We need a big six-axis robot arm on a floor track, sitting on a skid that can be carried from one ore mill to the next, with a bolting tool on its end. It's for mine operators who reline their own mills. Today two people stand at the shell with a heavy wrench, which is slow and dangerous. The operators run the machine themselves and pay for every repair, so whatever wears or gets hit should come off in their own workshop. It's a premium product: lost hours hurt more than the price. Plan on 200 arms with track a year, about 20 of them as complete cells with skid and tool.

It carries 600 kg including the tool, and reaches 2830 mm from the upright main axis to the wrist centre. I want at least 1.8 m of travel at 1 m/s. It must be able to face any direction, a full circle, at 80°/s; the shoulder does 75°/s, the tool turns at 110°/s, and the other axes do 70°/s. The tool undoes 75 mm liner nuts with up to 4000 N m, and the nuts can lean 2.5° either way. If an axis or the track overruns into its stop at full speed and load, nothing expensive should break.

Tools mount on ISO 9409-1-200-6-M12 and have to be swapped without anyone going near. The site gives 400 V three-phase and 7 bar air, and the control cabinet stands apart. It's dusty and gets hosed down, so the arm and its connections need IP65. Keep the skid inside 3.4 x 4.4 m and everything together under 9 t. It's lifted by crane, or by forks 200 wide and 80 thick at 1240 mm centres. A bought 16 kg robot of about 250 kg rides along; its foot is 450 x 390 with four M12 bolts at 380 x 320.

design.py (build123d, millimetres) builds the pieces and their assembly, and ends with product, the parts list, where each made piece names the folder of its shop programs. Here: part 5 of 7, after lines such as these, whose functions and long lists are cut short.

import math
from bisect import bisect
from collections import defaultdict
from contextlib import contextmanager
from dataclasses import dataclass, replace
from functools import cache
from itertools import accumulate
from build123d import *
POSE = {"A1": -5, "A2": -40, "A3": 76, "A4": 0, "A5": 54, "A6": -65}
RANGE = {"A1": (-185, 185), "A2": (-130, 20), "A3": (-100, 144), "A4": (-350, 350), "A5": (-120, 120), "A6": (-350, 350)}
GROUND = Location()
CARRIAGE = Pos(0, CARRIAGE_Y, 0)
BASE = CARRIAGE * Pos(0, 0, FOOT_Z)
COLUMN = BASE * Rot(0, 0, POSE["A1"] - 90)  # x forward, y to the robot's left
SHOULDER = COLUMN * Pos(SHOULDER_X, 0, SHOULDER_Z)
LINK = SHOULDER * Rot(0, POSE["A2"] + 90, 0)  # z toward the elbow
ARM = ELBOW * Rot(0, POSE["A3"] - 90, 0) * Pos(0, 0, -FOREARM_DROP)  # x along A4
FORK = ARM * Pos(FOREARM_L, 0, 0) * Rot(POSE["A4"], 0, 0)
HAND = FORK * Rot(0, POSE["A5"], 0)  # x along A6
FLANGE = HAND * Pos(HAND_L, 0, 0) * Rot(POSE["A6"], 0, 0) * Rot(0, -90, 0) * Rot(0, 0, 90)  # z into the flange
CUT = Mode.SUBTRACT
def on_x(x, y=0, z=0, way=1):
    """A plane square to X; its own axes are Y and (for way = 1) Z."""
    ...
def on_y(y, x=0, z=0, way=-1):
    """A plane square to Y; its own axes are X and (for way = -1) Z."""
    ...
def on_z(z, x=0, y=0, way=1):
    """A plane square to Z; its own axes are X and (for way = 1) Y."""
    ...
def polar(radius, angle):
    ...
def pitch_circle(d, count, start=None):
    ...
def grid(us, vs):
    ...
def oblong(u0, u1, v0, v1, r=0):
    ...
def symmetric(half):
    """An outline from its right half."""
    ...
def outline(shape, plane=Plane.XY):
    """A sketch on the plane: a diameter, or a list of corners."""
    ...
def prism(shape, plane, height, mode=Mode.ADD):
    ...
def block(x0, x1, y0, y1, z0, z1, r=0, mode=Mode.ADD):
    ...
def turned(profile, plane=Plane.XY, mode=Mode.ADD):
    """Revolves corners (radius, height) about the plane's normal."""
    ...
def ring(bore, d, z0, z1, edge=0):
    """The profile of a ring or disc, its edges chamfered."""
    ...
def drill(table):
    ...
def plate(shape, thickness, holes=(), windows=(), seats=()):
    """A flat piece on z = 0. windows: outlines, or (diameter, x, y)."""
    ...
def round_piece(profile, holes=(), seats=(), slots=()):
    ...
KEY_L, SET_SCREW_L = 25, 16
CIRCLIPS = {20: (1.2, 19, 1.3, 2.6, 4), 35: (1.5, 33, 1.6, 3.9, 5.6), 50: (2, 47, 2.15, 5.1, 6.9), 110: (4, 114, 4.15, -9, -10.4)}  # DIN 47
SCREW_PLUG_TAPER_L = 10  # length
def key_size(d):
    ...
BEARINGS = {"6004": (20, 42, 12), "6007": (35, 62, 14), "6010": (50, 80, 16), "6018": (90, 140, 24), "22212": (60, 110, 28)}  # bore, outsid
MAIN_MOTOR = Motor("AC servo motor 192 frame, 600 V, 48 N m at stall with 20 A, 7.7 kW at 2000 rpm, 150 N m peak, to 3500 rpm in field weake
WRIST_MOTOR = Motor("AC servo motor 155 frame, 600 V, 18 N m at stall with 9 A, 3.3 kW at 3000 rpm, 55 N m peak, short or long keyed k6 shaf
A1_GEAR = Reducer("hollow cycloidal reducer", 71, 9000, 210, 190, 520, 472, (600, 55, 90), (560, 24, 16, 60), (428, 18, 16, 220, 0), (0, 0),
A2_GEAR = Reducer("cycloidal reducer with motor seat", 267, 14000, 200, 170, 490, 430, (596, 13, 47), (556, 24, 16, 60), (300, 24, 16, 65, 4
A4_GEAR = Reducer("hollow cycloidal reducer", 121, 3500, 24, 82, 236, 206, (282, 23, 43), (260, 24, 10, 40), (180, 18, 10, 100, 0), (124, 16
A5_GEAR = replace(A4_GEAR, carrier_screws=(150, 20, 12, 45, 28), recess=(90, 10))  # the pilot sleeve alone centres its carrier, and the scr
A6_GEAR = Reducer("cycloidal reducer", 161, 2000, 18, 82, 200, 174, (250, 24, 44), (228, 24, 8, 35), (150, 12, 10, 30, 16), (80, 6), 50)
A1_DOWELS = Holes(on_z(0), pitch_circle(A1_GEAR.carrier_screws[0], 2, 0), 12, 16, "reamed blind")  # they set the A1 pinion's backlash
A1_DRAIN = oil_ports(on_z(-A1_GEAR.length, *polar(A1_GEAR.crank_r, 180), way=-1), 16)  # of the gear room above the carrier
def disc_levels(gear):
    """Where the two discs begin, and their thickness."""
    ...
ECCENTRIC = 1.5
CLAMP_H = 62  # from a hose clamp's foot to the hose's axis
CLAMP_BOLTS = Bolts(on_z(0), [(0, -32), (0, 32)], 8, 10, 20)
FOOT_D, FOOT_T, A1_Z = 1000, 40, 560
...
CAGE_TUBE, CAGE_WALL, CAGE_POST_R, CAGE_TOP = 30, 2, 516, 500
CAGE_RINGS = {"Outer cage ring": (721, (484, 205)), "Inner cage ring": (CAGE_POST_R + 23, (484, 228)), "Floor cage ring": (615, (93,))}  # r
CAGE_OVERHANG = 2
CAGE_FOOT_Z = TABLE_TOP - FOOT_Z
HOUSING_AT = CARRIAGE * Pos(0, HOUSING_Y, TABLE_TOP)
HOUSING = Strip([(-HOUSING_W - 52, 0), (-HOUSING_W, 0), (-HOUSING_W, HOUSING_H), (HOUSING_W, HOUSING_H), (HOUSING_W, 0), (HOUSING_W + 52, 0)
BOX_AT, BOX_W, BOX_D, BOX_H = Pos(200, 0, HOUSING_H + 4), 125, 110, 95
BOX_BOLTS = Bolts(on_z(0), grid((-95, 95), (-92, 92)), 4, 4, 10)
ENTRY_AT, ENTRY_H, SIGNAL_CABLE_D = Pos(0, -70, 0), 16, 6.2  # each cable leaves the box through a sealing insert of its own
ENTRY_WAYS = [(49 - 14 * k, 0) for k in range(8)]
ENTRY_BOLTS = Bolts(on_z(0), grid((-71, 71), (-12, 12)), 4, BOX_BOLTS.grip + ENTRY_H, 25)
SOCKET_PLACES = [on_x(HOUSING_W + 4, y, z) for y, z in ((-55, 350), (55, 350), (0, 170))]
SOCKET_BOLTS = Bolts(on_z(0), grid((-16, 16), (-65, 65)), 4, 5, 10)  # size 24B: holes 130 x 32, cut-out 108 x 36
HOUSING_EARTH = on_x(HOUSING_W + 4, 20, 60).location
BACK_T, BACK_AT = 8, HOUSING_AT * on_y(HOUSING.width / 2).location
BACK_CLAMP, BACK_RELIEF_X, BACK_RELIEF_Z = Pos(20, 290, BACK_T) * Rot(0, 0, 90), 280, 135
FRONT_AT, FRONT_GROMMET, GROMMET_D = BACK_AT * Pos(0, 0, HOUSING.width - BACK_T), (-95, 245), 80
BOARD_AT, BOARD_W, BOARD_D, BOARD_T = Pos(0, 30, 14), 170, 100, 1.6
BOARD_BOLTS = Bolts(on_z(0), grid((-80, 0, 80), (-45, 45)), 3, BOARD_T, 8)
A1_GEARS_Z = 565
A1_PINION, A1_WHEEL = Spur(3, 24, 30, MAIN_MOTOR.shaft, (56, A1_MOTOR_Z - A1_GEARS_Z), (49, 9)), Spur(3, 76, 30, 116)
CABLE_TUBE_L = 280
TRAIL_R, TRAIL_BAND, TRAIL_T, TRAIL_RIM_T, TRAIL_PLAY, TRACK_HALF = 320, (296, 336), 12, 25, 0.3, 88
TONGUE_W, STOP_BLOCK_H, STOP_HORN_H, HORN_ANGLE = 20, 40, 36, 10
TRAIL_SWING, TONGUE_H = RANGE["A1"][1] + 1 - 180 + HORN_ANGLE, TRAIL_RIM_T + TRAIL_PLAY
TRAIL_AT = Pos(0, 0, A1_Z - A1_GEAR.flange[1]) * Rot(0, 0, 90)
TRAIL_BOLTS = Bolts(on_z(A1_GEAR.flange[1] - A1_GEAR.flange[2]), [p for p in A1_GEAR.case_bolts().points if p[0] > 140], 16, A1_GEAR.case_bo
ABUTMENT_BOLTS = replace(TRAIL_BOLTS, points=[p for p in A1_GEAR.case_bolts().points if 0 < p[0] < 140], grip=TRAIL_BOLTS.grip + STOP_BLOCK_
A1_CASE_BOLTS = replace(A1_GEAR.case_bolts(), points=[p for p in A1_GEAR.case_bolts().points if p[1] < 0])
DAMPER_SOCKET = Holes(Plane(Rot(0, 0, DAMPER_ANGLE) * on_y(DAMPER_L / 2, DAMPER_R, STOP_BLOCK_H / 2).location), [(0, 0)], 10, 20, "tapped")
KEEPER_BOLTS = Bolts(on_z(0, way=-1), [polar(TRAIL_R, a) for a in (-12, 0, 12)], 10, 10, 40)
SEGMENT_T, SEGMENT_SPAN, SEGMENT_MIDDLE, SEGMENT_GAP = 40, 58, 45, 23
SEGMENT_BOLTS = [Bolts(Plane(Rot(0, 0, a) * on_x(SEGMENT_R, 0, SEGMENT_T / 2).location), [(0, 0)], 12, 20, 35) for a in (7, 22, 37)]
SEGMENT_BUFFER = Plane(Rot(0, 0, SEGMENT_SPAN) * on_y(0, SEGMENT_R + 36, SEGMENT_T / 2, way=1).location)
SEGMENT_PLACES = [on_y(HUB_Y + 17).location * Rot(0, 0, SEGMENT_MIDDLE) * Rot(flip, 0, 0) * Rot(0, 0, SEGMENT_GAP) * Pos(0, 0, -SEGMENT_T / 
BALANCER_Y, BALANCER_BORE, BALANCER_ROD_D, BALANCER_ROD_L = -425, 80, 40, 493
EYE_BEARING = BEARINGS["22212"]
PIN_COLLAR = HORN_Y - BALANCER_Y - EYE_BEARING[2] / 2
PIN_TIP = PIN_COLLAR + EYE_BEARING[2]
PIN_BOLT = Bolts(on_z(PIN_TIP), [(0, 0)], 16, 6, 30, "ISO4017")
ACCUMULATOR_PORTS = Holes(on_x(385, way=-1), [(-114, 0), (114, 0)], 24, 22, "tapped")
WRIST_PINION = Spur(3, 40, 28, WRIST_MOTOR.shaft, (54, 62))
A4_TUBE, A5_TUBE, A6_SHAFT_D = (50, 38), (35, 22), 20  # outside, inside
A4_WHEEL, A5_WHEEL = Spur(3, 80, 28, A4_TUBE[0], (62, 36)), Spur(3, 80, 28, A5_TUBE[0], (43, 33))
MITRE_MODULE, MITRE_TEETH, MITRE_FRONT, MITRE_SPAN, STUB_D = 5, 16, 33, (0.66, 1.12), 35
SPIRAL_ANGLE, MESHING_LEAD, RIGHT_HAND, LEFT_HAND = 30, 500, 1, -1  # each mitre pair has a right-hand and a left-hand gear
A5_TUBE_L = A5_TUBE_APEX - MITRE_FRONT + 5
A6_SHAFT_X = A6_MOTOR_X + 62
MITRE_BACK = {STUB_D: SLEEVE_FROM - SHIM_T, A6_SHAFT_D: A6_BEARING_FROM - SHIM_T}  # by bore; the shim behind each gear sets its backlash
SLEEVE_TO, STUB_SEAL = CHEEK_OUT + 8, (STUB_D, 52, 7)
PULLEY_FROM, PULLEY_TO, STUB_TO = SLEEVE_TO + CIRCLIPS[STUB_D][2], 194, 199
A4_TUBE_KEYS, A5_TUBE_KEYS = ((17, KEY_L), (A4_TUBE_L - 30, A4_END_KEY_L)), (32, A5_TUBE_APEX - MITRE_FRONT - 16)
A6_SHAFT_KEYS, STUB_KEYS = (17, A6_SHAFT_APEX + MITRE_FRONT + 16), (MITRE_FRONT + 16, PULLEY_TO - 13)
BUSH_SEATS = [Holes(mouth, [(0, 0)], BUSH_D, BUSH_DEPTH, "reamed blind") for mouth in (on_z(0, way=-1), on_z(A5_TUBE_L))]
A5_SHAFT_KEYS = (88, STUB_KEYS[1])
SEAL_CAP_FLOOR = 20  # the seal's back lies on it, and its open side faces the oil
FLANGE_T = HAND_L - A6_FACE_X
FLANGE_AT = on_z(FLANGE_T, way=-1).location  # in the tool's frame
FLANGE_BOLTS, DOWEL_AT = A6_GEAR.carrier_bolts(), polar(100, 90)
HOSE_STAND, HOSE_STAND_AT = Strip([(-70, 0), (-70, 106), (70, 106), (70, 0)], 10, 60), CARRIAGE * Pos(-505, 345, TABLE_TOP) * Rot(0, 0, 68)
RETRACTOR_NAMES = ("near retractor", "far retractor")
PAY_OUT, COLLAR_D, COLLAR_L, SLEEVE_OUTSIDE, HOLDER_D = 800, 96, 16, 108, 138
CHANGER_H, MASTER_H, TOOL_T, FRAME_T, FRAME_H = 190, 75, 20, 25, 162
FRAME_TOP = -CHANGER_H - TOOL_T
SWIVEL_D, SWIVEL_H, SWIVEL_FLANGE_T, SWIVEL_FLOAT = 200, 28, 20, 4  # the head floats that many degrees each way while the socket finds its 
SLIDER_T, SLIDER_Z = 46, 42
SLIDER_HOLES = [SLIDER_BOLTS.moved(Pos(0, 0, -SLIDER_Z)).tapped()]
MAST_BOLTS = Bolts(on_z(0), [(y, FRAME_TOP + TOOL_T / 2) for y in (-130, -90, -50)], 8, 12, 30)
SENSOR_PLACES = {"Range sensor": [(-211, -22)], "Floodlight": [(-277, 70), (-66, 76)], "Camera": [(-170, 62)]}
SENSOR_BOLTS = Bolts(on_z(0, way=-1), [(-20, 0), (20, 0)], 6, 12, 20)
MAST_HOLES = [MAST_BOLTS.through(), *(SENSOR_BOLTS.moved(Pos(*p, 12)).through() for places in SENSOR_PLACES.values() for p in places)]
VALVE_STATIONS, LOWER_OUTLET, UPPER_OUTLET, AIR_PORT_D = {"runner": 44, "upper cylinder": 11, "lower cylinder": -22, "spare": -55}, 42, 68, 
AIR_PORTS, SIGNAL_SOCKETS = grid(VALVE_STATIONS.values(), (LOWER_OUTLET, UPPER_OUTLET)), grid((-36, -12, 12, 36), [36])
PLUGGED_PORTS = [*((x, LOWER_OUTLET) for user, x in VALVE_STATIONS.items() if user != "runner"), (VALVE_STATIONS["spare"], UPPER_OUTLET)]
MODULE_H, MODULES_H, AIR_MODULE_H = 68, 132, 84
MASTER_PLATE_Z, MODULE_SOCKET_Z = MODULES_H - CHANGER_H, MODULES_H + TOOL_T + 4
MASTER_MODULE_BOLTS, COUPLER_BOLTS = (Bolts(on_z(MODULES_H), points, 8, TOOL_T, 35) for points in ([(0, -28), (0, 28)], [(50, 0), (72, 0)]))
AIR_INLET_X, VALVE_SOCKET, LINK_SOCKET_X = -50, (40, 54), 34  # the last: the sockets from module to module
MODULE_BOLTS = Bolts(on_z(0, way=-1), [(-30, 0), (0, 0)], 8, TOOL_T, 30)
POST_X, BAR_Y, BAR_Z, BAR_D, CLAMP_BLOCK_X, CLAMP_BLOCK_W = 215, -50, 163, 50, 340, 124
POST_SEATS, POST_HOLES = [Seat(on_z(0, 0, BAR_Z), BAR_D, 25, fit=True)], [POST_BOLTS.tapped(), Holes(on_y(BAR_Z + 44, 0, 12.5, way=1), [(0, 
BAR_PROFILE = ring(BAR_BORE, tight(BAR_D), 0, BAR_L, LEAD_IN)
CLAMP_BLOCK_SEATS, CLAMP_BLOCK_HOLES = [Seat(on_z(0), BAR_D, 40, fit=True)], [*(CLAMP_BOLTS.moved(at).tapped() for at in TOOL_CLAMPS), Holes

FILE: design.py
def make_slider():
    """It stands out from the swivel flange, and the cylinders' rods slide on it."""
    return plate([(-SWIVEL_H, -160), (104, -160, 20), (126, -140, 14), (126, -102, 8), (70, -102, 20), (40, -112, 20), (-SWIVEL_H, -112)], SLIDER_T, SLIDER_HOLES)


def make_air_module():
    with BuildPart() as module:
        block(-85, 75, -42, 42, 0, 24, r=4)
        block(-80, 70, -40, 40, 24, AIR_MODULE_H, r=4)
        drill([MODULE_BOLTS.tapped()])
        for p in AIR_PORTS:
            prism(19, on_y(-40, *p), 5)
            prism(AIR_PORT_D, on_y(-45, *p, way=1), 12 if p in PLUGGED_PORTS else 1, CUT)  # a hose's end fills each of the others
        turned(ring(0, 22, AIR_MODULE_H - 2, AIR_MODULE_H + 14, 2), on_z(0, AIR_INLET_X))
        prism(20, on_y(40, *VALVE_SOCKET, way=1), 6)
        for x in (-71.5, -38.5, -5.5, 27.5, 60.5):  # the seams between the valve slices
            prism(oblong(-0.6, 0.6, 26, AIR_MODULE_H), on_y(-38.5, x), 2, CUT)
        for y, z in grid((-20, 16), (44, 68)):  # the silencers
            prism(pitch_circle(20, 6), on_x(-80, y, z, -1), 7)
            turned(ring(0, 16, 5, 34, 3), on_x(-80, y, z, -1))
    return module.part


def make_port_plug():
    return round_piece([(0, -11), (AIR_PORT_D / 2 - 0.5, -11), (AIR_PORT_D / 2, -10.5), (AIR_PORT_D / 2, 0), (7.5, 0), (7.5, 4, 1), (0, 4)])


def make_air_coupler():
    with BuildPart() as coupler:
        block(-70, 83, -22, 22, AIR_MODULE_H, 108, r=4)
        block(38, 83, -22, 22, 108, MODULES_H, r=4)
        prism(pitch_circle(30, 6), on_z(108, AIR_INLET_X), 12)
        for x in (-22, 0, 22):  # spare ways, each with a capped elbow
            prism(pitch_circle(19, 6), on_z(108, x), 6)
            turned([(0, 108), (7.5, 108), (7.5, 130, 6), (0, 130)], on_z(0, x))
            turned([(0, 0), (6, 0), (6, 26), (8, 26), (8, 38, 2), (0, 38)], on_y(0, x, 121))
        prism(22.2, on_z(AIR_MODULE_H, AIR_INLET_X), 15, CUT)
        drill([COUPLER_BOLTS.tapped()])
    return coupler.part


def module_panels(low, high):
    """A screwed cover on each end, and a sunk panel in front."""
    prism(oblong(-47, 47, low, high, 4), on_y(-40), 3, CUT)
    for way in (-1, 1):
        face = on_x(way * 55, 0, (low + high) / 2, way)
        prism(oblong(-30, 30, -20, 20, 5), face.offset(-2), 2, CUT)
        extrude([outline(7, Plane(face.location * Pos(*p, -2))) for p in grid((-23, 23), (-13, 13))], 2, dir=face.z_dir)


def make_signal_module():
    with BuildPart() as module:
        block(-55, 55, -42, 42, 0, MODULE_H - 2, r=8)
        block(-51, 51, -38, 38, MODULE_H - 2, MODULE_H, r=6)
        module_panels(12, MODULE_H - 12)
        for p in SIGNAL_SOCKETS:
            turned([(0, -3), (10, -3), (10, 2), (7, 2), (7, 6), (0, 6)], on_y(-42, *p))
        drill([MODULE_BOLTS.tapped()])
    return module.part


def make_master_module():
    with BuildPart() as module:
        block(-51, 51, -38, 38, MODULE_H, MODULE_H + 2, r=6)
        block(-55, 55, -42, 42, MODULE_H + 2, MODULES_H, r=8)
        module_panels(MODULE_H + 12, MODULES_H - 8)
        for x in (-30, 0, 30):  # capped spare sockets
            prism(pitch_circle(24, 6), on_y(-40, x, 102), 5)
            turned(ring(0, 18, 4, 15, 2), on_y(-40, x, 102))
        for x in (-LINK_SOCKET_X, 0, LINK_SOCKET_X):
            prism(20, on_z(MODULES_H, x), MODULE_SOCKET_Z - MODULES_H)
        drill([MASTER_MODULE_BOLTS.tapped()])
    return module.part


def make_camera_mast():
    shape = [(-150, FRAME_TOP), (-30, FRAME_TOP), (-14, 120, 8), (-330, 112, 8), (-330, 15, 8), (-290, -55, 8), (-150, -70, 20)]
    return plate(shape, MAST_BOLTS.grip, MAST_HOLES, [(20, *p) for places in SENSOR_PLACES.values() for p in places])


def make_range_sensor():
    with BuildPart() as sensor:
        block(-80, 80, -28, 28, 0, 76, r=6)
        drill([SENSOR_BOLTS.tapped()])
    return sensor.part


def make_sensor_window():
    return plate(oblong(-76, 76, -24, 24, 4), 2, windows=[(26, -46, 0), (36, 0, 0), (26, 46, 0)])


def make_floodlight():
    with BuildPart() as light:
        block(-30, 30, -22, 22, 0, 36, r=4)
        block(-48, 48, -36, 36, 36, 78, r=6)
        block(-32, 32, -24, 24, 75, 78, r=3, mode=CUT)
        drill([SENSOR_BOLTS.tapped()])
    return light.part


def make_floodlight_lens():
    return plate(oblong(-32, 32, -24, 24, 3), 2)


def make_camera():
    return round_piece([(0, 0), (36, 0), (36, 84), (31, 86), (31, 122, 4), (24, 122), (22, 114), (0, 114)], [SENSOR_BOLTS.tapped()])


def make_hose_post():
    return plate(symmetric([(48, MASTER_PLATE_Z + TOOL_T), (44, BAR_Z + 44, 43)]), 25, POST_HOLES, seats=POST_SEATS)


def make_clamp_bar():
    return round_piece(BAR_PROFILE)


def make_clamp_block():
    return plate(oblong(-CLAMP_BLOCK_W / 2, CLAMP_BLOCK_W / 2, -45, 45), 40, CLAMP_BLOCK_HOLES, seats=CLAMP_BLOCK_SEATS)


# ---------------------------------------------------------------- assembly, step by step
# Socket screws are class 12.9 and hexagon bolts 10.9; they go in with threadlocker. Flange faces get liquid sealant, and the connector housing is bedded in it on the table. The reducers come filled, and the rack is greased.
# The turret's gear room, the gear case, the fork's neck and the swing frame are each filled with CLP 150 oil, by their own plugs.
PLACES, BODIES, STEPS, JOINS, JOINTS, COUPLES, SCREWS = defaultdict(list), defaultdict(list), [[]], [], [], [], {}
STOPS, SPRINGS, FOLLOWERS = [], [], []
UP, DOWN, TURN_OVER = (0, 0, 1), (0, 0, -1), Rot(180, 0, 0)


def point(frame, *p):
    return [round(v, 3) for v in (frame * Pos(*p)).position]


def along(frame, way=UP):
    return [round(v, 6) for v in (frame * Pos(*way)).position - frame.position]


def copy(piece, body, place):
    PLACES[piece].append(place)
    BODIES[body].append(f"{piece}-{len(PLACES[piece])}")
    return BODIES[body][-1]


def step(names, way=None, travel=0):
    STEPS[-1].append({"put": list(names), **({"from": list(way), "travel": travel} if way else {})})
    return names


def put(piece, body, places, way=None, travel=0, **joins):
    """One step of the order. joins: kind = the copy, or copies, that each new copy is joined to."""
    names = step([copy(piece, body, place) for place in (places if isinstance(places, list) else [places])], way, travel)
    JOINS.extend([name, other, kind] for kind, others in joins.items() for other in ([others] if isinstance(others, str) else others) for name in names)
    return names if isinstance(places, list) else names[0]


def fit(piece, body, place, travel, way=UP, **joins):
    """A step in which the piece comes along one of its own axes."""
    return put(piece, body, place, along(place, way), travel, **joins)


@contextmanager
def group(name, way=None, travel=0):
    STEPS.append([])
    yield
    steps = STEPS.pop()
    STEPS[0].append({"group": name, "steps": steps})
    step([f"@{name}"], way, travel)


def screw(bolts, frame, body, from_the_side=False, lift=2):
    """from_the_side: something overhangs, and each screw is brought in along its radius."""
    name = f"{ {'ISO4762': 'Screw', 'ISO4017': 'Bolt', 'DIN6921': 'Flange bolt'}[bolts.standard]} M{bolts.m}x{bolts.length}"
    SCREWS[name] = (bolts.standard, bolts.m, bolts.length)
    face = frame * bolts.plane.location
    if from_the_side:
        for p in bolts.points:
            put(name, body, face * Pos(*p, bolts.grip))
            STEPS[-1][-1]["path"] = [along(face, (0, 0, bolts.length + lift)), along(face, Vector(*p).normalized() * 300)]
    else:
        put(name, body, [face * Pos(*p, bolts.grip) for p in bolts.points], along(face), bolts.length + 2)


def dowel_pair(pieces, holes, frame, body, seat, travel):
    """A round dowel and a diamond pin, whose relief lies along the line between them."""
    face, ((u0, v0), (u1, v1)) = frame * holes.plane.location, holes.points
    for piece, p in zip(pieces, holes.points):
        put(piece, body, face * Pos(*p, 1 - holes.depth) * Rot(0, 0, math.degrees(math.atan2(v1 - v0, u1 - u0))), along(face), travel, press=seat)


def hinge(name, on, moves, frame, **more):
    JOINTS.append({"name": name, "type": "hinge", "on": on, "moves": moves, "at": point(frame, 0, 0, 0), "axis": along(frame), **more})

# Each wrist axis has its whole range with the tool fitted, and draws the hoses out of the retractors on its way. They don't reach for two axes near their ends at once:
# A4 and A6 wind them round a straight wrist, each with the other near its middle, and A5 folds the tool back beside the retractors, with A4 turned.
WRIST_FIRST = {"A4": {"A5": -POSE["A5"], "A6": 80}, "A5": {"A4": -108}, "A6": {"A5": -POSE["A5"], "A4": 10}}


def axis_joint(name, on, moves, frame):  # the range is the controller's; the end stops of A1, A2, A3 and A5 lie just beyond it
    first = {"after": {**dict.fromkeys(RETRACTOR_NAMES, PAY_OUT), **WRIST_FIRST[name]}} if name in WRIST_FIRST else {}
    hinge(name, on, moves, frame, range=[limit - POSE[name] for limit in RANGE[name]], **first)


def geared(body, on, frame, drive, between, **how):
    hinge(body, on, body, frame)
    COUPLES.append({"follows": body, "drive": drive, "between": between, **how})


def bearing(size, place, turning, shaft, fixed, housing, way=UP, travel=40):
    inner, outer = step([copy(f"Bearing {size} inner", turning, place), copy(f"Bearing {size} outer", fixed, place)], along(place, way), travel)
    JOINS.extend([ring_name, other, "press"] for ring_name, other in ((inner, shaft), (outer, housing)) if other)


def circlip(d, body, holder, frame, z, travel, way=UP):
    """z: the face of what it holds, on which it lies from that way."""
    fit(f"Circlip {d}", body, frame * Pos(0, 0, z - CIRCLIPS[d][0] * (way is DOWN)), travel, way, snap=holder)


def oil_plugs(table, frame, body):
    for ports in table:
        face = frame * ports.plane.location
        put("Gear oil plug", body, [face * Pos(*p, SCREW_PLUG_TAPER_L / 4) for p in ports.points], along(face), 20)  # the taper draws tight a quarter of its length proud


def key(d, body, shaft, frame, z, length=KEY_L):
    fit("Key {}x{}x{}".format(*key_size(d)[:2], length), body, frame * Pos(d / 2 - key_size(d)[2], 0, z), 8, (1, 0, 0), press=shaft)


MOTORS, HOLDS = {}, {}


def hold(name, by, at):
    HOLDS[name] = {"by": by, "at": point(at, 0, 0, 0), "along": along(at)}


def clamp(name, piece, body, at):
    hold(name, fit(piece, body, at, 30), at * on_y(0, 0, CLAMP_H).location)
    screw(CLAMP_BOLTS, at, body)


def servo(axis, motor, pad, turn, body, pinion=None):
    """Screws a motor on its pad, with its sockets turned that far. Without a pinion, the keyed shaft slides into a hub.
    pinion: (piece, its place on the shaft, the place of its end washer); the end bolt clamps it against the shaft's shoulder."""
    size, place, turning = "Main" if motor is MAIN_MOTOR else "Wrist", pad * Rot(0, 0, turn) * TURN_OVER, f"{axis} rotor"
    long_shaft = pinion and motor is WRIST_MOTOR
    inside = [("housing", 0), ("stator", 0), ("bearing", -24), ("bearing", 34 - motor.length), ("brake", 52 - motor.length), ("resolver", 14 - motor.length)]
    parts = [*(copy(f"{size} motor {part}", body, place * Pos(0, 0, z)) for part, z in inside), copy(f"{size} motor {'long rotor' if long_shaft else 'rotor'}", turning, place * SHAFT_TURN.get(axis, GROUND))]
    MOTORS[axis] = {"motor": motor, "place": place, "housing": parts[0], "stator": parts[1], "rotor": parts[-1]}
    if pinion:
        with group(f"{axis} motor", along(pad), motor.length):
            step(parts)
            if long_shaft:
                fit("Pinion spacer", turning, place * SHAFT_TURN[axis], 90)
            MOTORS[axis]["pinion"] = put(pinion[0], turning, place * SHAFT_TURN[axis] * pinion[1], along(place), 90)
            fit("Pinion washer", turning, place * Pos(0, 0, pinion[2]), 20)
            screw(replace(PINION_BOLT, plane=on_z(pinion[2])), place, turning)
    else:
        step(parts, along(pad), motor.length + 100)
    screw(motor.bolts(Plane.XY), pad, body)


def reducer(axis, size, gear, case, carrier, shaft, way=None, travel=0):
    """case, carrier and shaft: (body, place). Gives the copies of these three."""
    (low, high), _ = disc_levels(gear)
    body, at = carrier
    parts = [copy(f"{axis} reducer case", *case), copy(f"{axis} reducer carrier", *carrier), copy(f"{axis} reducer input", *shaft),
             *(copy(f"{size} main bearing", body, at * Pos(0, 0, z)) for z in (-12 - gear.rim[1], 4 - gear.length)),
             *(copy(f"{axis} cycloid disc", body, at * Pos(x, 0, z)) for x, z in ((ECCENTRIC, low), (-ECCENTRIC, high))),
             *(copy(f"{size} reducer crank", body, at * Pos(*p)) for p in pitch_circle(2 * gear.crank_r, 3, 0))]
    return step(parts, way, travel)[:3]


def mesh_turn(pinion, wheel, direction):
    """The turn that sets a pinion, which lies in that direction from a wheel with a tooth at 0, into mesh."""
    return direction + 180 + 180 / pinion.teeth + direction * wheel.teeth / pinion.teeth


SOCKET_TURN = {"A1": 180, "A4": 0, "A5": 0, "A6": -90}
SHAFT_TURN = {axis: Rot(0, 0, SOCKET_TURN[axis] - mesh_turn(*gears)) for axis, gears in
              {"A1": (A1_PINION, A1_WHEEL, -90), "A4": (WRIST_PINION, A4_WHEEL, -WRIST_MOTOR_ANGLE), "A5": (WRIST_PINION, A5_WHEEL, WRIST_MOTOR_ANGLE)}.items()}


def assemble_skid():
    under, low = SKID_Z - SKID_T, SKID_Z - SKID_T - SKID_BEAM[1]
    across = lambda y: on_x(SKID_LEFT + SKID_SIDE_T, y, (under + low) / 2).location
    top = put("Skid plate", "frame", Pos(0, 0, under))
    put("Fork tube", "frame", [across(y) for y in (-POCKET_Y, POCKET_Y)], DOWN, 50, weld=top)
    for y in (50 - SKID_END, 0, SKID_END - 50):
        beam = put("Skid beam", "frame", across(y), DOWN, 50, weld=top)
        put("Skid foot", "frame", [on_x(SKID_LEFT + SKID_SIDE_T + k * (SKID_SPAN - SKID_FOOT[3]) / 2, y, low / 2).location for k in range(3)], DOWN, 50, weld=beam)
    for x, outside, way in ((SKID_LEFT, SKID_LEFT - 20, (-1, 0, 0)), (SKID_RIGHT - SKID_SIDE_T, SKID_RIGHT, (1, 0, 0))):
        side = put("Skid side", "frame", on_x(x, 0, low).location, way, 50, weld=top)
        put("Pocket doubler", "frame", [on_x(outside, y, low).location for y in (-POCKET_Y, POCKET_Y)], way, 50, weld=side)
    put("Lifting lug", "frame", [on_x(x, y, SKID_Z).location for x, y in ((SKID_LEFT + 15, LUG_Y), *grid([SKID_RIGHT - 50], (-LUG_Y, LUG_Y)))], UP, 50, weld=top)
    walls = [put(piece, "frame", DECK * Pos(0, 0, DECK_WALL.width / 2) * Rot(-90, 0, 0), UP, 220, weld=top) for piece in ("Deck wall", "Deck outer wall")]
    deck = put("Deck top", "frame", DECK_TOP * Pos(0, 0, -DECK_T), UP, 50, weld=walls)
    put("Deck lug", "frame", on_x(DECK.position.X - DECK_W - LUG_T, -LUG_Y, SKID_Z).location, (-1, 0, 0), 50, weld=[top, walls[1], deck])
    put("Cable hood", "frame", DECK_TOP * HOOD_AT, UP, 50, weld=deck)
    put("Pedestal pad", "frame", DECK_TOP * PEDESTAL_AT, UP, 50, weld=deck)
    legs = put("Stand leg", "frame", [DECK_TOP * STAND_AT * on_y(y).location for y in (-168, 180)], UP, 50, weld=deck)
    put("Stand top", "frame", DECK_TOP * STAND_AT * Pos(0, 0, STAND_H), UP, 50, weld=legs)
    put("Track pad", "frame", [Pos(0, y, SKID_Z) for y in TRACK_FEET], UP, 50, weld=top)
    put("Chain tray", "frame", Pos(CHAIN_X, TRAY_Y, SKID_Z), UP, 250, weld=top)


def assemble_track():
    sides = [Rot(0, 0, 0), Rot(0, 0, 180)]
    with group("track bed", UP, 100):
        beams = []
        for side in sides:
            beams.append(put("Track beam", "frame", side * on_y(BEAM_END, BEAM_X, BEAM_TOP - TRACK_BEAM[1] / 2).location, *([(-1, 0, 0), 50] if beams else [])))
            if len(beams) == 1:
                bulkheads = put("Bulkhead", "frame", [on_y(y + 6, 0, BEAM_TOP).location for y in (25 - BEAM_END, *TRACK_FEET[1:3], BEAM_END - 25, 0)], (-1, 0, 0), 50)
        JOINS.extend([bulkhead, beam, "weld"] for bulkhead in bulkheads for beam in beams)
        put("Track cover", "frame", Pos(0, 0, BEAM_TOP - 20), UP, 50, weld=beams)
        for side, beam, last, feet in zip(sides, beams, bulkheads[::3], (TRACK_FOOT_PLACES[:4], TRACK_FOOT_PLACES[4:])):
            put("Bed lip", "frame", side * Pos(0, 0, BEAM_TOP - TRACK_BEAM[1]), DOWN, 50, weld=last)
            for y in (-RAIL_L / 2, RAIL_L / 2):
                put("Rail seat", "frame", side * Pos(BEAM_X, y, BEAM_TOP), UP, 50, weld=beam)
            for y, way in ((-BEAM_END, UP), (BEAM_END + 8, DOWN)):
                fit("Beam cap", "frame", side * on_y(y, BEAM_X, BEAM_TOP).location, 30, way, weld=beam)
            for at in feet:
                gussets = put("Foot gusset", "frame", [at * on_y(y + 6, 0, PAD_T + TRACK_FOOT_T).location for y in GUSSET_YS], along(at, (1, 0, 0)), 100, weld=beam)
                fit("Track foot", "frame", at * Pos(0, 0, PAD_T), 100, (1, 0, 0), weld=[beam, *gussets])
    for at in TRACK_FOOT_PLACES:
        screw(TRACK_FOOT_BOLTS, at, "frame")
    for x, y in LEVELLERS:
        put("Levelling pad", "frame", Pos(x, y), (math.copysign(1, x), 0, 0), 150)
    put("Levelling screw", "frame", [Pos(*p) for p in LEVELLERS], UP, 240)
    put("Nut M24", "frame", [Pos(*p, SKID_Z) for p in LEVELLERS], UP, 90)
    screw(STAND_BOLTS, DECK_TOP * STAND_AT * Pos(0, 0, STAND_H), "frame")
    screw(EARTH_BOLT, SKID_EARTH, "frame")
    for side in sides:
        for y, inner in ((-RAIL_L / 2, RAIL_BOLTS.points[2:]), (RAIL_L / 2, RAIL_BOLTS.points[:-2])):
            put("Rail", "frame", side * Pos(RAIL_X, y, RAIL_Z), UP, 60)
            screw(replace(RAIL_BOLTS, points=inner), side * Pos(RAIL_X, y, RAIL_Z), "frame")
    put("Rack", "frame", Pos(RACK_X, RACK_Y, RAIL_TOP), UP, 60)
    screw(RACK_BOLTS, Pos(RACK_X, RACK_Y, RAIL_TOP), "frame")
    put("Rack dowel", "frame", [Pos(RACK_X + x, RACK_Y + y, RAIL_Z + 3) for x, y in RACK_DOWELS.points], UP, 70, press="Rack-1")
    on_pad = PEDESTAL_AT * Pos(0, 0, PEDESTAL_PAD_T)
    small = {"column": Pos(), "link arm": SMALL_LINK, "arm": SMALL_ARM, "wrist": SMALL_ARM * Pos(SMALL_WRIST_X, 0, 0), "hose box": SMALL_ARM, "hose": SMALL_ARM}
    motors = [("main motor", at) for at in (Pos(-150, 0, SMALL_DECK_Z), SMALL_SHOULDER * on_y(SMALL_SIDE, way=1).location)]
    motors += [("wrist motor", SMALL_ARM * on_x(SMALL_ARM_BACK, y, 0, -1).location) for y in (-42, 42)]
    step([copy("Pedestal", "frame", DECK_TOP * on_pad), copy("Pedestal plug", "frame", DECK_TOP * on_pad),
          *(copy(f"Small robot {part}", "frame", DECK_TOP * SMALL * at) for part, at in (*small.items(), *motors))], UP, 100)
    screw(PEDESTAL_BOLTS, DECK_TOP * on_pad, "frame", from_the_side=True)
    put("Valve stack", "frame", DECK_TOP * VALVES_AT, UP, 350)
    step([copy("Beacon box", "frame", DECK_TOP * BEACON_AT), copy("Beacon dome", "frame", DECK_TOP * BEACON_AT * Pos(42, 0, 68))], UP, 100)
    for bolts, at in ((VALVES_BOLTS, VALVES_AT), (BEACON_BOLTS, BEACON_AT)):
        screw(bolts, DECK_TOP * at, "frame")


def assemble_carriage():
    sides = [CARRIAGE, CARRIAGE * Rot(0, 0, 180)]
    with group("carriage", (0, 1, 0), 3200):
        table = put("Carriage table", "carriage", CARRIAGE * Pos(0, 0, TABLE_Z))
        for side in sides:
            cheek = put("Carriage side", "carriage", side * on_x(SIDE_X).location, DOWN, 50, weld=table)
            put("Carriage rib", "carriage", [side * on_y(y + RIB_T / 2, SIDE_X + SIDE_T, TABLE_Z).location for y in RIB_YS], DOWN, 330, weld=[table, cheek])
        ends = put("Carriage end", "carriage", [side * on_y(FENDER_T - y).location for side, y in zip(sides, END_YS)], DOWN, 330, weld=[table, "Carriage side-1", "Carriage side-2"])
        shelf = put("Drive shelf", "carriage", CARRIAGE * Pos(0, 0, SHELF_Z), (0, -1, 0), 120, weld=ends[0])
        backs = [side * on_y(y - CRASH_L).location for side, y in zip(sides[::-1], FENDER_YS)]
        for at, holder in zip(backs, (shelf, ends[1])):
            put("Buffer plate", "carriage", at, DOWN, 220, weld=holder)
        for piece, guard in (("Pinion guard", PINION_GUARD), ("Rack guard", RACK_GUARD)):
            put(piece, "carriage", CARRIAGE * GEARBOX_AT * Pos(0, 0, -SHELF_FACED_T - guard.width / 2) * Rot(-90, 0, 0), DOWN, 220, weld=shelf)
        put("Guard floor", "carriage", CARRIAGE * GEARBOX_AT * Pos(0, 0, -SHELF_FACED_T - PINION_GUARD.width - PINION_GUARD.thickness), DOWN, 120, weld="Pinion guard-1")
        put("Foot ring", "carriage", CARRIAGE * Pos(0, 0, TABLE_TOP), UP, 50, weld=table)
        put("Hose stand", "carriage", HOSE_STAND_AT, UP, 50, weld=table)
        put("Tow arm", "carriage", CARRIAGE * Pos(0, 0, TABLE_Z - 20), (-1, 0, 0), 120, weld=table)
        for piece, x, rib in (("Carriage apron", TABLE_W - APRON_T, "Carriage rib-1"), ("Left carriage apron", -TABLE_W, "Carriage rib-5")):
            put(piece, "carriage", CARRIAGE * on_x(x, 0, TABLE_Z).location, DOWN, 130, weld=[table, rib])
        for name, at in zip(("front", "rear"), backs):
            with group(f"{name} fender", along(at, DOWN), 400):
                put("Fender", "carriage", at * Pos(0, 0, -CRASH_L - FENDER_T))
                put("Crash buffer", "carriage", [at * Pos(*p, -CRASH_L) for p in CRASH_POINTS], along(at), 20)
            screw(CRASH_BOLTS, at, "carriage")
        for side in sides:
            for piece, size, rollers in (("Load roller", LOAD_ROLLER, [side * on_x(SIDE_X, *p).location for p in ROLLER_POINTS]),
                                         ("Cam roller", GUIDE_ROLLER, [side * Pos(SIDE_X + SIDE_T / 2, y, GUIDE_Z) for y in (-GUIDE_Y, GUIDE_Y)])):
                put(piece, "carriage", rollers, along(rollers[0], DOWN), 120)
                put(f"Nut M{size[3]}", "carriage", [at * Pos(0, 0, SIDE_T) for at in rollers], along(rollers[0]), 100)
        for name, side, y in zip(("front", "rear"), sides, END_YS):
            at = side * on_y(-y, GROMMET_X, GROMMET_Z).location
            hold(f"{name} grommet", fit("Carriage grommet", "carriage", at, 30, press=ends[name == "rear"]), at * Pos(0, 0, -10))
        at = CARRIAGE * Pos(-GROMMET_X, HOUSING_Y, TABLE_TOP)
        hold("table grommet", fit("Table grommet", "carriage", at, 30, press=table), at * Pos(0, 0, -10))
    for end in (Rot(0, 0, turn) * Pos(0, -RAIL_L, RAIL_TOP) for turn in (0, 180)):
        put("End stop", "frame", end, UP, 60)
        screw(STOP_BOLTS, end, "frame")
        put("Track buffer", "frame", [end * BUFFER_SOCKETS.plane.location * Pos(*p) for p in BUFFER_SOCKETS.points], along(end, (0, 1, 0)), 200)
    box, pad = CARRIAGE * GEARBOX_AT, CARRIAGE * GEARBOX_AT * TRACK_MOTOR_PAD.location
    mm_a_degree = math.radians(RACK_MODULE * TRACK_PINION.teeth / 2)
    shaft = box * Rot(0, 0, 180 / TRACK_PINION.teeth - (box.position.Y - RACK_Y) / mm_a_degree)
    with group("track drive", UP, 200):
        _, output, coupling = step([copy("Angle gearbox", "carriage", box), copy("Gearbox output", "track pinion", shaft), copy("Gearbox input", "track rotor", pad * TURN_OVER)])
        pinion = fit("Track pinion", "track pinion", shaft * Pos(0, 0, PINION_Z), 50, DOWN, press=output)
        fit("Pinion washer", "track pinion", shaft * PINION_BOLT.plane.location, 20)
        screw(PINION_BOLT, shaft, "track pinion")
    screw(GEARBOX_BOLTS, box, "carriage")
    servo("track", WRIST_MOTOR, pad, 0, "carriage")
    JOINTS.append({"name": "track", "type": "slide", "on": "frame", "moves": "carriage", "at": point(CARRIAGE, 0, 0, RAIL_TOP), "axis": [0, 1, 0], "range": list(TRACK_RANGE)})
    STOPS.extend({"joint": "track", "at": limit, "between": pair} for limit, pair in zip(TRACK_RANGE, (["Fender-1", "Track buffer-1"], ["Fender-2", "Track buffer-3"])))
    geared("track pinion", "carriage", box, "track", [pinion, "Rack-1"], ratio=-1 / mm_a_degree)
    geared("track rotor", "carriage", pad, "track pinion", [coupling, output], ratio=TRACK_RATIO, unit=True)

def assemble_base():
    dowel_pair(("Base dowel", "Base diamond pin"), replace(BASE_DOWELS, plane=on_z(0), depth=FOOT_RING_T), BASE, "carriage", "Foot ring-1", 40)
    with group("base and column", UP, 100):
        put("Base", "carriage", BASE)
        put("Drum", "carriage", BASE, UP, 400)
        for bolts in DRUM_BOLTS:
            screw(bolts, BASE, "carriage")
        _, carrier, shaft = reducer("A1", "A1", A1_GEAR, ("carriage", BASE * A1_AT), ("column", COLUMN * A1_AT), ("A1 input", COLUMN * A1_AT), UP, 200)
        screw(A1_CASE_BOLTS, BASE * A1_AT, "carriage")
        with group("trailing stop", UP, 120):
            top = BASE * TRAIL_AT * Pos(0, 0, TRAIL_T)
            track, under = put("Stop track", "carriage", top * TURN_OVER), top * Pos(0, 0, -TONGUE_H)
            ends = [top * Pos(0, 0, STOP_BLOCK_H) * TURN_OVER, top]
            put("Stop abutment", "carriage", ends, UP, 20, weld=track)
            for at in (at * DAMPER_SOCKET.plane.location for at in ends):
                JOINS.append([*step([copy(piece, "carriage", at) for piece in ("Crash damper", "Damper pad")], along(at), 30), "glue"])
            put("Trailing stop", "trailing stop", under, UP, 40)
            put("Stop keeper", "trailing stop", under * TURN_OVER, DOWN, 20)
            screw(KEEPER_BOLTS, under, "trailing stop")
        for bolts in (TRAIL_BOLTS, ABUTMENT_BOLTS):
            screw(bolts, BASE * TRAIL_AT, "carriage")
        wheel = put("A1 wheel", "A1 input", COLUMN * Pos(0, 0, A1_GEARS_Z), UP, 50, press=shaft)
        dowel_pair(("Dowel", "Diamond pin"), A1_DOWELS, COLUMN * A1_AT, "column", carrier, 40)
        column = put("Column", "column", COLUMN, UP, 150)
        screw(A1_GEAR.carrier_bolts(), COLUMN * A1_AT, "column")
        put("Cable tube", "column", COLUMN * Pos(0, 0, TURRET_TOP), DOWN, 650, press=column)
        fit("Journal seal", "A1 input", COLUMN * Pos(0, 0, A1_Z - A1_GEAR.length), 400, DOWN, press=shaft)
        fit("Cable guide", "column", COLUMN * Pos(0, 0, TURRET_TOP - CABLE_TUBE_L) * TURN_OVER, 400, press="Cable tube-1")
        oil_plugs([A1_DRAIN], COLUMN * A1_AT, "column")
        oil_plugs([A1_FILLER], COLUMN, "column")
        fit("Gauge bracket", "column", COLUMN * GAUGE_BRACKET_AT, 30)
        screw(GAUGE_BRACKET_BOLTS, COLUMN * GAUGE_BRACKET_AT, "column")
        for socket in (A1_GAUGE.plane.location, GAUGE_BRACKET_AT * A2_GAUGE.plane.location):
            fit("Gauge cartridge", "column", COLUMN * socket, 40)
        hold("A1 grommet", fit("A1 grommet", "column", COLUMN * Pos(0, 0, TURRET_TOP), 60, press="Cable tube-1"), COLUMN * Pos(0, 0, TURRET_TOP - 15))
    screw(BASE_BOLTS, BASE, "carriage", from_the_side=True, lift=10)
    servo("A1", MAIN_MOTOR, COLUMN * A1_MOTOR_PAD.location, SOCKET_TURN["A1"], "column", ("A1 pinion", Pos(0, 0, A1_PINION.hub[1]) * TURN_OVER, A1_PINION.hub[1] - A1_PINION.recess[1]))
    axis_joint("A1", "carriage", "column", COLUMN * A1_AT)
    hinge("trailing stop", "carriage", "trailing stop", BASE * TRAIL_AT, range=[-TRAIL_SWING, TRAIL_SWING])
    STOPS.extend({"joint": "trailing stop", "at": limit, "between": ["Trailing stop-1", f"Damper pad-{k}"]} for k, limit in ((1, -TRAIL_SWING), (2, TRAIL_SWING)))
    FOLLOWERS.append({"joint": "trailing stop", "between": ["Trailing stop-1", column], "pushed": True})
    geared("A1 input", "column", COLUMN * A1_AT, "A1", [shaft, carrier], ratio=-A1_GEAR.ratio, unit=True)
    geared("A1 rotor", "column", COLUMN * A1_MOTOR_PAD.location, "A1 input", [MOTORS["A1"]["pinion"], wheel], ratio=-A1_WHEEL.teeth / A1_PINION.teeth)
    with group("hose cage"):
        foot = put("Cage foot", "carriage", BASE * Pos(0, 0, CAGE_FOOT_Z))
        spokes = [BASE * Rot(0, 0, angle) for angle in CAGE_RIB_ANGLES]
        posts = put("Cage post", "carriage", [at * on_x(CAGE_POST_R).location for at in spokes], UP, 30, weld=foot)
        ribs = [fit("Cage rib", "carriage", at, 50, (1, 0, 0), weld=post) for at, post in zip(spokes, posts)]
        for piece, (_, heights) in CAGE_RINGS.items():
            put(piece, "carriage", [BASE * Pos(0, 0, z) * Rot(0, 0, CAGE_FROM - CAGE_OVERHANG) for z in heights], UP, 450, weld=posts if "Inner" in piece else ribs)
    STEPS[-1][-1]["path"] = [[0, 0, 110], point(GROUND, *polar(900, CAGE_FROM + CAGE_SPAN / 2), 0)]
    screw(CAGE_BOLTS, BASE * Pos(0, 0, CAGE_FOOT_Z), "carriage")
    anchor = Pos(CHAIN_X, CHAIN_FIXED_Y, CHAIN_Z - CHAIN_H / 2)
    towed = CARRIAGE * Pos(CHAIN_X, TOW_Y, TABLE_Z)
    step([copy("Energy chain", "frame", anchor), copy("Energy chain end", "carriage", towed)], (0, -1, 0), 2500)
    screw(CHAIN_BOLTS, anchor, "frame")
    screw(CHAIN_BOLTS, towed, "carriage")
    with group("connector housing", (0, 1, 0), 300):
        housing = put("Connector housing", "carriage", HOUSING_AT)
        put("Housing back", "carriage", BACK_AT, (0, 1, 0), 30, weld=housing)
        clamp("housing", "Conduit clamp", "carriage", BACK_AT * BACK_CLAMP)
        screw(EARTH_BOLT, HOUSING_AT * HOUSING_EARTH, "carriage")
        fit("Nut M8", "carriage", HOUSING_AT * HOUSING_EARTH * TURN_OVER * Pos(0, 0, HOUSING.thickness), 20)
        front, at = fit("Housing front", "carriage", FRONT_AT, 30, weld=housing), FRONT_AT * Pos(*FRONT_GROMMET, BACK_T)
        hold("housing grommet", fit("Housing grommet", "carriage", at, 20, press=front), at * Pos(0, 0, -BACK_T / 2))
    screw(HOUSING_BOLTS, HOUSING_AT, "carriage")
    for hood, at in zip(("Main hood plug", "Hood plug", "Hood plug"), (HOUSING_AT * plane.location for plane in SOCKET_PLACES)):
        step([copy("Bulkhead socket", "carriage", at), copy(hood, "carriage", at)], along(at), 80)
        screw(SOCKET_BOLTS, at, "carriage")
    box = HOUSING_AT * BOX_AT
    put("Resolver box", "carriage", box, UP, 50)
    screw(BOX_BOLTS, box, "carriage")
    entry = put("Cable entry", "carriage", box * ENTRY_AT * Pos(0, 0, BOX_BOLTS.grip), UP, 130)
    screw(ENTRY_BOLTS, box * ENTRY_AT, "carriage")
    for k, p in enumerate(ENTRY_WAYS, 1):
        hold(f"entry {k}", entry, box * ENTRY_AT * Pos(*p, BOX_BOLTS.grip + ENTRY_H / 2))
    put("Resolver board", "carriage", box * BOARD_AT, UP, 130)
    screw(BOARD_BOLTS, box * BOARD_AT, "carriage")


def assemble_link():
    fixed, moving = SHOULDER * A2_AT, LINK * A2_AT
    with group("link arm", along(LINK, (0, -1, 0)), 500):
        link = put("Link arm", "link arm", LINK)
        fit("Bore cap", "link arm", LINK * CORE_HOLE.offset(-7).location, 20, press=link)
        case, _, shaft = reducer("A2", "A2", A2_GEAR, ("link arm", moving), ("column", fixed), ("A2 rotor", fixed * Rot(0, 0, 90)), along(moving), 180)
        screw(A2_GEAR.case_bolts(), moving, "link arm")
        for at in (LINK * at for at in SEGMENT_PLACES):
            fit("Stop segment", "link arm", at, 80, (*polar(1, SEGMENT_SPAN / 2), 0))
            for bolts in SEGMENT_BOLTS:
                screw(bolts, at, "link arm")
            fit("Shoulder buffer", "link arm", at * SEGMENT_BUFFER.location, 40)
    screw(A2_GEAR.carrier_bolts(), fixed, "column")
    servo("A2", MAIN_MOTOR, fixed, 90, "column")
    axis_joint("A2", "column", "link arm", fixed)
    geared("A2 rotor", "column", fixed, "A2", [shaft, case], ratio=-A2_GEAR.ratio, unit=True)
    pins = {"column": COLUMN * HORN_AT.location, "link arm": LINK * EYE_AT.location}
    pivot, eye = (Vector(point(at, 0, 0, HORN_Y - BALANCER_Y)) for at in pins.values())
    outward = along(pins["column"])
    barrel, rod = (Plane(at, eye - pivot, outward).location for at in (pivot, eye))
    for (body, at), seat in zip(pins.items(), ("Column-1", link)):
        fit("Balancer pin", body, at, 90, press=seat)
        screw(PIN_FLANGE_BOLTS, at, body)
    with group("counterbalancer", outward, 150):
        eyes = step([copy("Balancer cylinder", "balancer", barrel), copy("Balancer rod", "balancer rod", rod), *(copy("Accumulator", "balancer", barrel * ACCUMULATOR_PORTS.plane.location * Pos(*p)) for p in ACCUMULATOR_PORTS.points)])
        for k, ((body, at), end, end_body) in enumerate(zip(pins.items(), eyes, ("balancer", "balancer rod")), 1):
            bearing("22212", at * Pos(0, 0, PIN_COLLAR), body, f"Balancer pin-{k}", end_body, end, travel=60)
            circlip(EYE_BEARING[1], end_body, end, at, PIN_TIP, 60)
    for body, at in pins.items():
        fit("Pin washer", body, at * Pos(0, 0, PIN_TIP), 30)
        screw(PIN_BOLT, at, body)
    hinge("balancer", "column", "balancer", barrel)
    JOINTS.append({"name": "balancer rod", "type": "slide", "on": "balancer", "moves": "balancer rod", "at": point(barrel, 485, 0, 0), "axis": along(barrel, (1, 0, 0))})
    return {"between": ["balancer rod", "link arm"], "at": point(rod, 0, 0, 0), "axis": outward}


def close_sleeve(shaft, body, sleeve, housing_body, apex, travel):
    """The oil seal and the bearing under a sleeve's flange."""
    top = SLEEVE_TO - BEARINGS["6007"][2]
    fit("Stub seal", housing_body, apex * Pos(0, 0, top - 1) * TURN_OVER, travel, DOWN, press=sleeve)
    bearing("6007", apex * Pos(0, 0, top), body, shaft, housing_body, sleeve, travel=travel)
    circlip(STUB_D, body, shaft, apex, SLEEVE_TO, travel)


def cartridge(body, housing_body, apex, half_turn, piece="Mitre gear"):
    """A mitre gear on its stub shaft, in two bearings and a flanged sleeve. Gives the gear's and the shaft's copy, and the shaft's place."""
    at = apex * Rot(0, 0, half_turn * 180 / MITRE_TEETH)
    with group(f"{body} cartridge"):
        shaft = put("Stub shaft", body, at)
        key(STUB_D, body, shaft, at, STUB_KEYS[0])
        gear = fit(piece, body, at, 180, press=shaft)
        fit("Shim 35", body, at * Pos(0, 0, MITRE_BACK[STUB_D]), 150)
        with group(f"{body} sleeve", along(apex), 150):
            sleeve = put("Bearing sleeve", housing_body, apex)
            bearing("6007", apex * Pos(0, 0, SLEEVE_FROM), body, shaft, housing_body, sleeve, DOWN)
        close_sleeve(shaft, body, sleeve, housing_body, apex, 150)
        key(STUB_D, body, shaft, at, STUB_KEYS[1])
    STEPS[-1][-1]["path"] = [along(apex, (0, 0, travel)) for travel in (12, 250)]
    if piece == "Mitre gear":  # the right-hand gear of a pair comes second, and turns as its teeth slide into mesh
        STEPS[-1][-1] |= {"lead": MESHING_LEAD, "at": point(apex, 0, 0, 0)}
    screw(sleeve_bolts(Plane.XY), apex, housing_body)
    return gear, shaft, at


def assemble_wrist():
    rear = along(ARM, (-1, 0, 0))
    shaft_at, tube_at = (ARM * on_x(x).location for x in (A6_SHAFT_X, CASE_X + 1))
    neck, a5_at, a6_at, journal = FORK * A5_TUBE_AT.location, FORK * A5_AT, FLANGE * FLANGE_AT, HAND * on_y(SWING_RIGHT_Y).location
    fork, inner = put("Fork", "fork", FORK), FORK * A6_SHAFT_AT.location
    for socket in WRIST_BUFFER_SOCKETS:
        fit("Wrist buffer", "fork", FORK * socket.plane.offset(-socket.depth).location, 30, press=fork)
    with group("inner shaft", rear, 300):
        shaft = put("A6 shaft", "A6 rotor", shaft_at)
        fit("V-ring 20", "A6 rotor", tube_at * Pos(0, 0, A5_TUBE_L), 150, press=shaft)
        circlip(A6_SHAFT_D, "A6 rotor", shaft, inner, MITRE_FRONT - CIRCLIPS[A6_SHAFT_D][0], 70)
        key(A6_SHAFT_D, "A6 rotor", shaft, shaft_at, A6_SHAFT_KEYS[1])
        inner_gear = fit("A6 mitre gear", "A6 rotor", inner, 70, press=shaft)
        fit("Shim 20", "A6 rotor", inner * Pos(0, 0, MITRE_BACK[A6_SHAFT_D]), 30)
    bearing("6004", inner * Pos(0, 0, A6_BEARING_FROM), "A6 rotor", shaft, "fork", fork)
    circlip(A6_SHAFT_D, "A6 rotor", shaft, inner, A6_BEARING_TO, 30)
    fit("Bearing cover", "fork", FORK * BEARING_COVER_AT.location, 30)
    screw(BEARING_COVER_BOLTS, FORK * BEARING_COVER_AT.location, "fork")
    with group("middle tube", rear, 1300):
        tube = put("A5 tube", "A5 tube", tube_at)
        for seat in BUSH_SEATS:
            fit("Steady bush", "A5 tube", tube_at * seat.plane.offset(-seat.depth).location, seat.depth + 10, glue=tube)
        # All else comes on from the near end: the bearings warm, and the seal back first, over a fitting sleeve.
        behind = NECK_SLEEVE_TO + 8 - BEARINGS["6007"][2]
        fit("Circlip 35", "A5 tube", neck * Pos(0, 0, NECK_SLEEVE_TO + 8), 130, DOWN, snap=tube)
        bearing("6007", neck * Pos(0, 0, behind), "A5 tube", tube, "fork", "Neck sleeve-1", DOWN, 130)
        with group("neck sleeve", along(neck, DOWN), 130):
            sleeve = put("Neck sleeve", "fork", neck)
            fit("Stub seal", "fork", neck * Pos(0, 0, behind - 1) * TURN_OVER, 30, DOWN, press=sleeve)
        bearing("6007", neck * Pos(0, 0, SLEEVE_FROM), "A5 tube", tube, "fork", sleeve, DOWN, 60)
        fit("Shim 35", "A5 tube", neck * Pos(0, 0, MITRE_BACK[STUB_D]), 50, DOWN)
        key(STUB_D, "A5 tube", tube, tube_at, A5_TUBE_KEYS[1])
        tube_gear = fit("Left mitre gear", "A5 tube", neck, 50, DOWN, press=tube)
        circlip(STUB_D, "A5 tube", tube, neck, MITRE_FRONT, 20, DOWN)
    screw(sleeve_bolts(Plane.XY, NECK_SLEEVE_TO), neck, "fork")
    with group("swing frame", along(FORK, (1, 0, 0)), 400):
        swing = put("Swing frame", "hand", HAND)
        oil_plugs(SWING_OIL_PORTS, HAND, "hand")
        a5_case, _, a5_input = reducer("A5", "A4", A5_GEAR, ("hand", HAND * A5_AT), ("fork", a5_at), ("A5 input", a5_at), along(a5_at), 100)
        screw(A5_GEAR.case_bolts(), HAND * A5_AT, "hand")
        last_gear, _, stub_at = cartridge("A6 input", "hand", HAND * A6_INPUT_AT.location, 0, "Left mitre gear")
        _, a6_carrier, a6_input = reducer("A6", "A6", A6_GEAR, ("hand", HAND * A6_AT), ("tool", a6_at), ("A6 input", stub_at * Pos(0, 0, A6_FACE_X)), along(a6_at), 100)
        screw(A6_GEAR.case_bolts(), HAND * A6_AT, "hand")
        bearing("6018", journal * Pos(0, 0, -24), "fork", None, "hand", swing, travel=60)  # the floating bearing of A5: its inner ring slides on the sleeve
        with group("seal cap", along(journal), 40):
            cap = put("Seal cap", "hand", journal)
            fit("Journal seal", "hand", journal * Pos(0, 0, SEAL_CAP_FLOOR) * TURN_OVER, 30, press=cap)
        screw(SEAL_CAP_BOLTS, journal, "hand")
    left = FORK * A5_INPUT_AT.location
    with group("A5 input shaft", along(left), 150):
        a5_shaft = put("A5 input shaft", "A5 input", left)  # its keyed end slides into the reducer's input
        close_sleeve(a5_shaft, "A5 input", fit("Pilot sleeve", "fork", left, 100), "fork", left, 100)
        for z in A5_SHAFT_KEYS:
            key(STUB_D, "A5 input", a5_shaft, left, z)
    screw(sleeve_bolts(Plane.XY), left, "fork")
    screw(A5_GEAR.carrier_bolts(), a5_at, "fork")
    journal_gear, journal_shaft, journal_at = cartridge("A6 journal shaft", "fork", FORK * A6_JOURNAL_AT.location, 1 - POSE["A5"] * MITRE_TEETH / 180)
    a6_gear, a6_cross, a6_cross_at = cartridge("A6 cross shaft", "fork", FORK * A6_CROSS_AT.location, 1)
    a5_gear, a5_cross, a5_cross_at = cartridge("A5 cross shaft", "fork", FORK * A5_CROSS_AT.location, 1)
    belts = {}
    for axis, side, wheels in (("A5", left, (("A5 cross shaft", a5_cross, a5_cross_at), ("A5 input", a5_shaft, left))),
                               ("A6", FORK * on_y(0).location, (("A6 cross shaft", a6_cross, a6_cross_at), ("A6 journal shaft", journal_shaft, journal_at)))):
        with group(f"{axis} belt and pulleys", along(side), 50):
            belts[axis] = step([copy("Pulley", body, at) for body, _, at in wheels])
            put(f"{axis} belt", "fork", side)
            STEPS[-1][-1]["in_place"] = "wound"  # the closed belt is laid round the loose pulleys
        JOINS.extend([pulley, stub, "press"] for pulley, (_, stub, _) in zip(belts[axis], wheels))
        for body, stub, at in wheels:
            circlip(STUB_D, body, stub, at, PULLEY_TO, 20)
        fit("Belt idler", "fork", side * Pos(*IDLER_BOLT.points[0]), 50)
        screw(IDLER_BOLT, side, "fork")
        fit("Belt cover", "fork", side * Pos(0, 0, CHEEK_OUT), 60)
        screw(COVER_BOLTS, side * Pos(0, 0, CHEEK_OUT), "fork")
    oil_plugs(FORK_OIL_PORTS, FORK, "fork")
    flange = fit("Tool flange", "tool", a6_at, 30)
    screw(FLANGE_BOLTS, a6_at, "tool")
    fit("Diamond pin", "tool", a6_at * Pos(*DOWEL_AT, FLANGE_T - 17) * Rot(0, 0, 90), 30, press=flange)
    _, a4_carrier, a4_input = reducer("A4", "A4", A4_GEAR, ("arm", ARM * A4_AT), ("fork", FORK * on_x(FORK_BACK_X).location), ("A4 tube", ARM * A4_AT), rear, 1100)
    screw(A4_GEAR.carrier_bolts(), FORK * on_x(FORK_BACK_X).location, "fork")
    axis_joint("A4", "arm", "fork", ARM * A4_AT)
    axis_joint("A5", "fork", "hand", a5_at)
    axis_joint("A6", "hand", "tool", a6_at)
    geared("A4 tube", "arm", ARM * A4_AT, "A4", [a4_input, a4_carrier], ratio=-A4_GEAR.ratio, unit=True)
    geared("A5 input", "fork", a5_at, "A5", [a5_input, a5_case], ratio=A5_GEAR.ratio, unit=True)
    geared("A5 cross shaft", "fork", a5_cross_at * Pos(0, 0, SLEEVE_FROM), "A5 input", belts["A5"], belt="A5 belt-1")
    geared("A5 tube", "fork", neck * Pos(0, 0, SLEEVE_FROM), "A5 cross shaft", [tube_gear, a5_gear], ratio=-1)
    geared("A6 input", "hand", stub_at * Pos(0, 0, SLEEVE_FROM), "A6", [a6_input, a6_carrier], ratio=-A6_GEAR.ratio, unit=True)
    geared("A6 journal shaft", "hand", journal_at * Pos(0, 0, SLEEVE_FROM), "A6 input", [journal_gear, last_gear], ratio=-1)
    geared("A6 cross shaft", "fork", a6_cross_at * Pos(0, 0, SLEEVE_FROM), "A6 journal shaft", belts["A6"], belt="A6 belt-1")
    geared("A6 rotor", "fork", inner * Pos(0, 0, A6_BEARING_FROM), "A6 cross shaft", [inner_gear, a6_gear], ratio=-1)
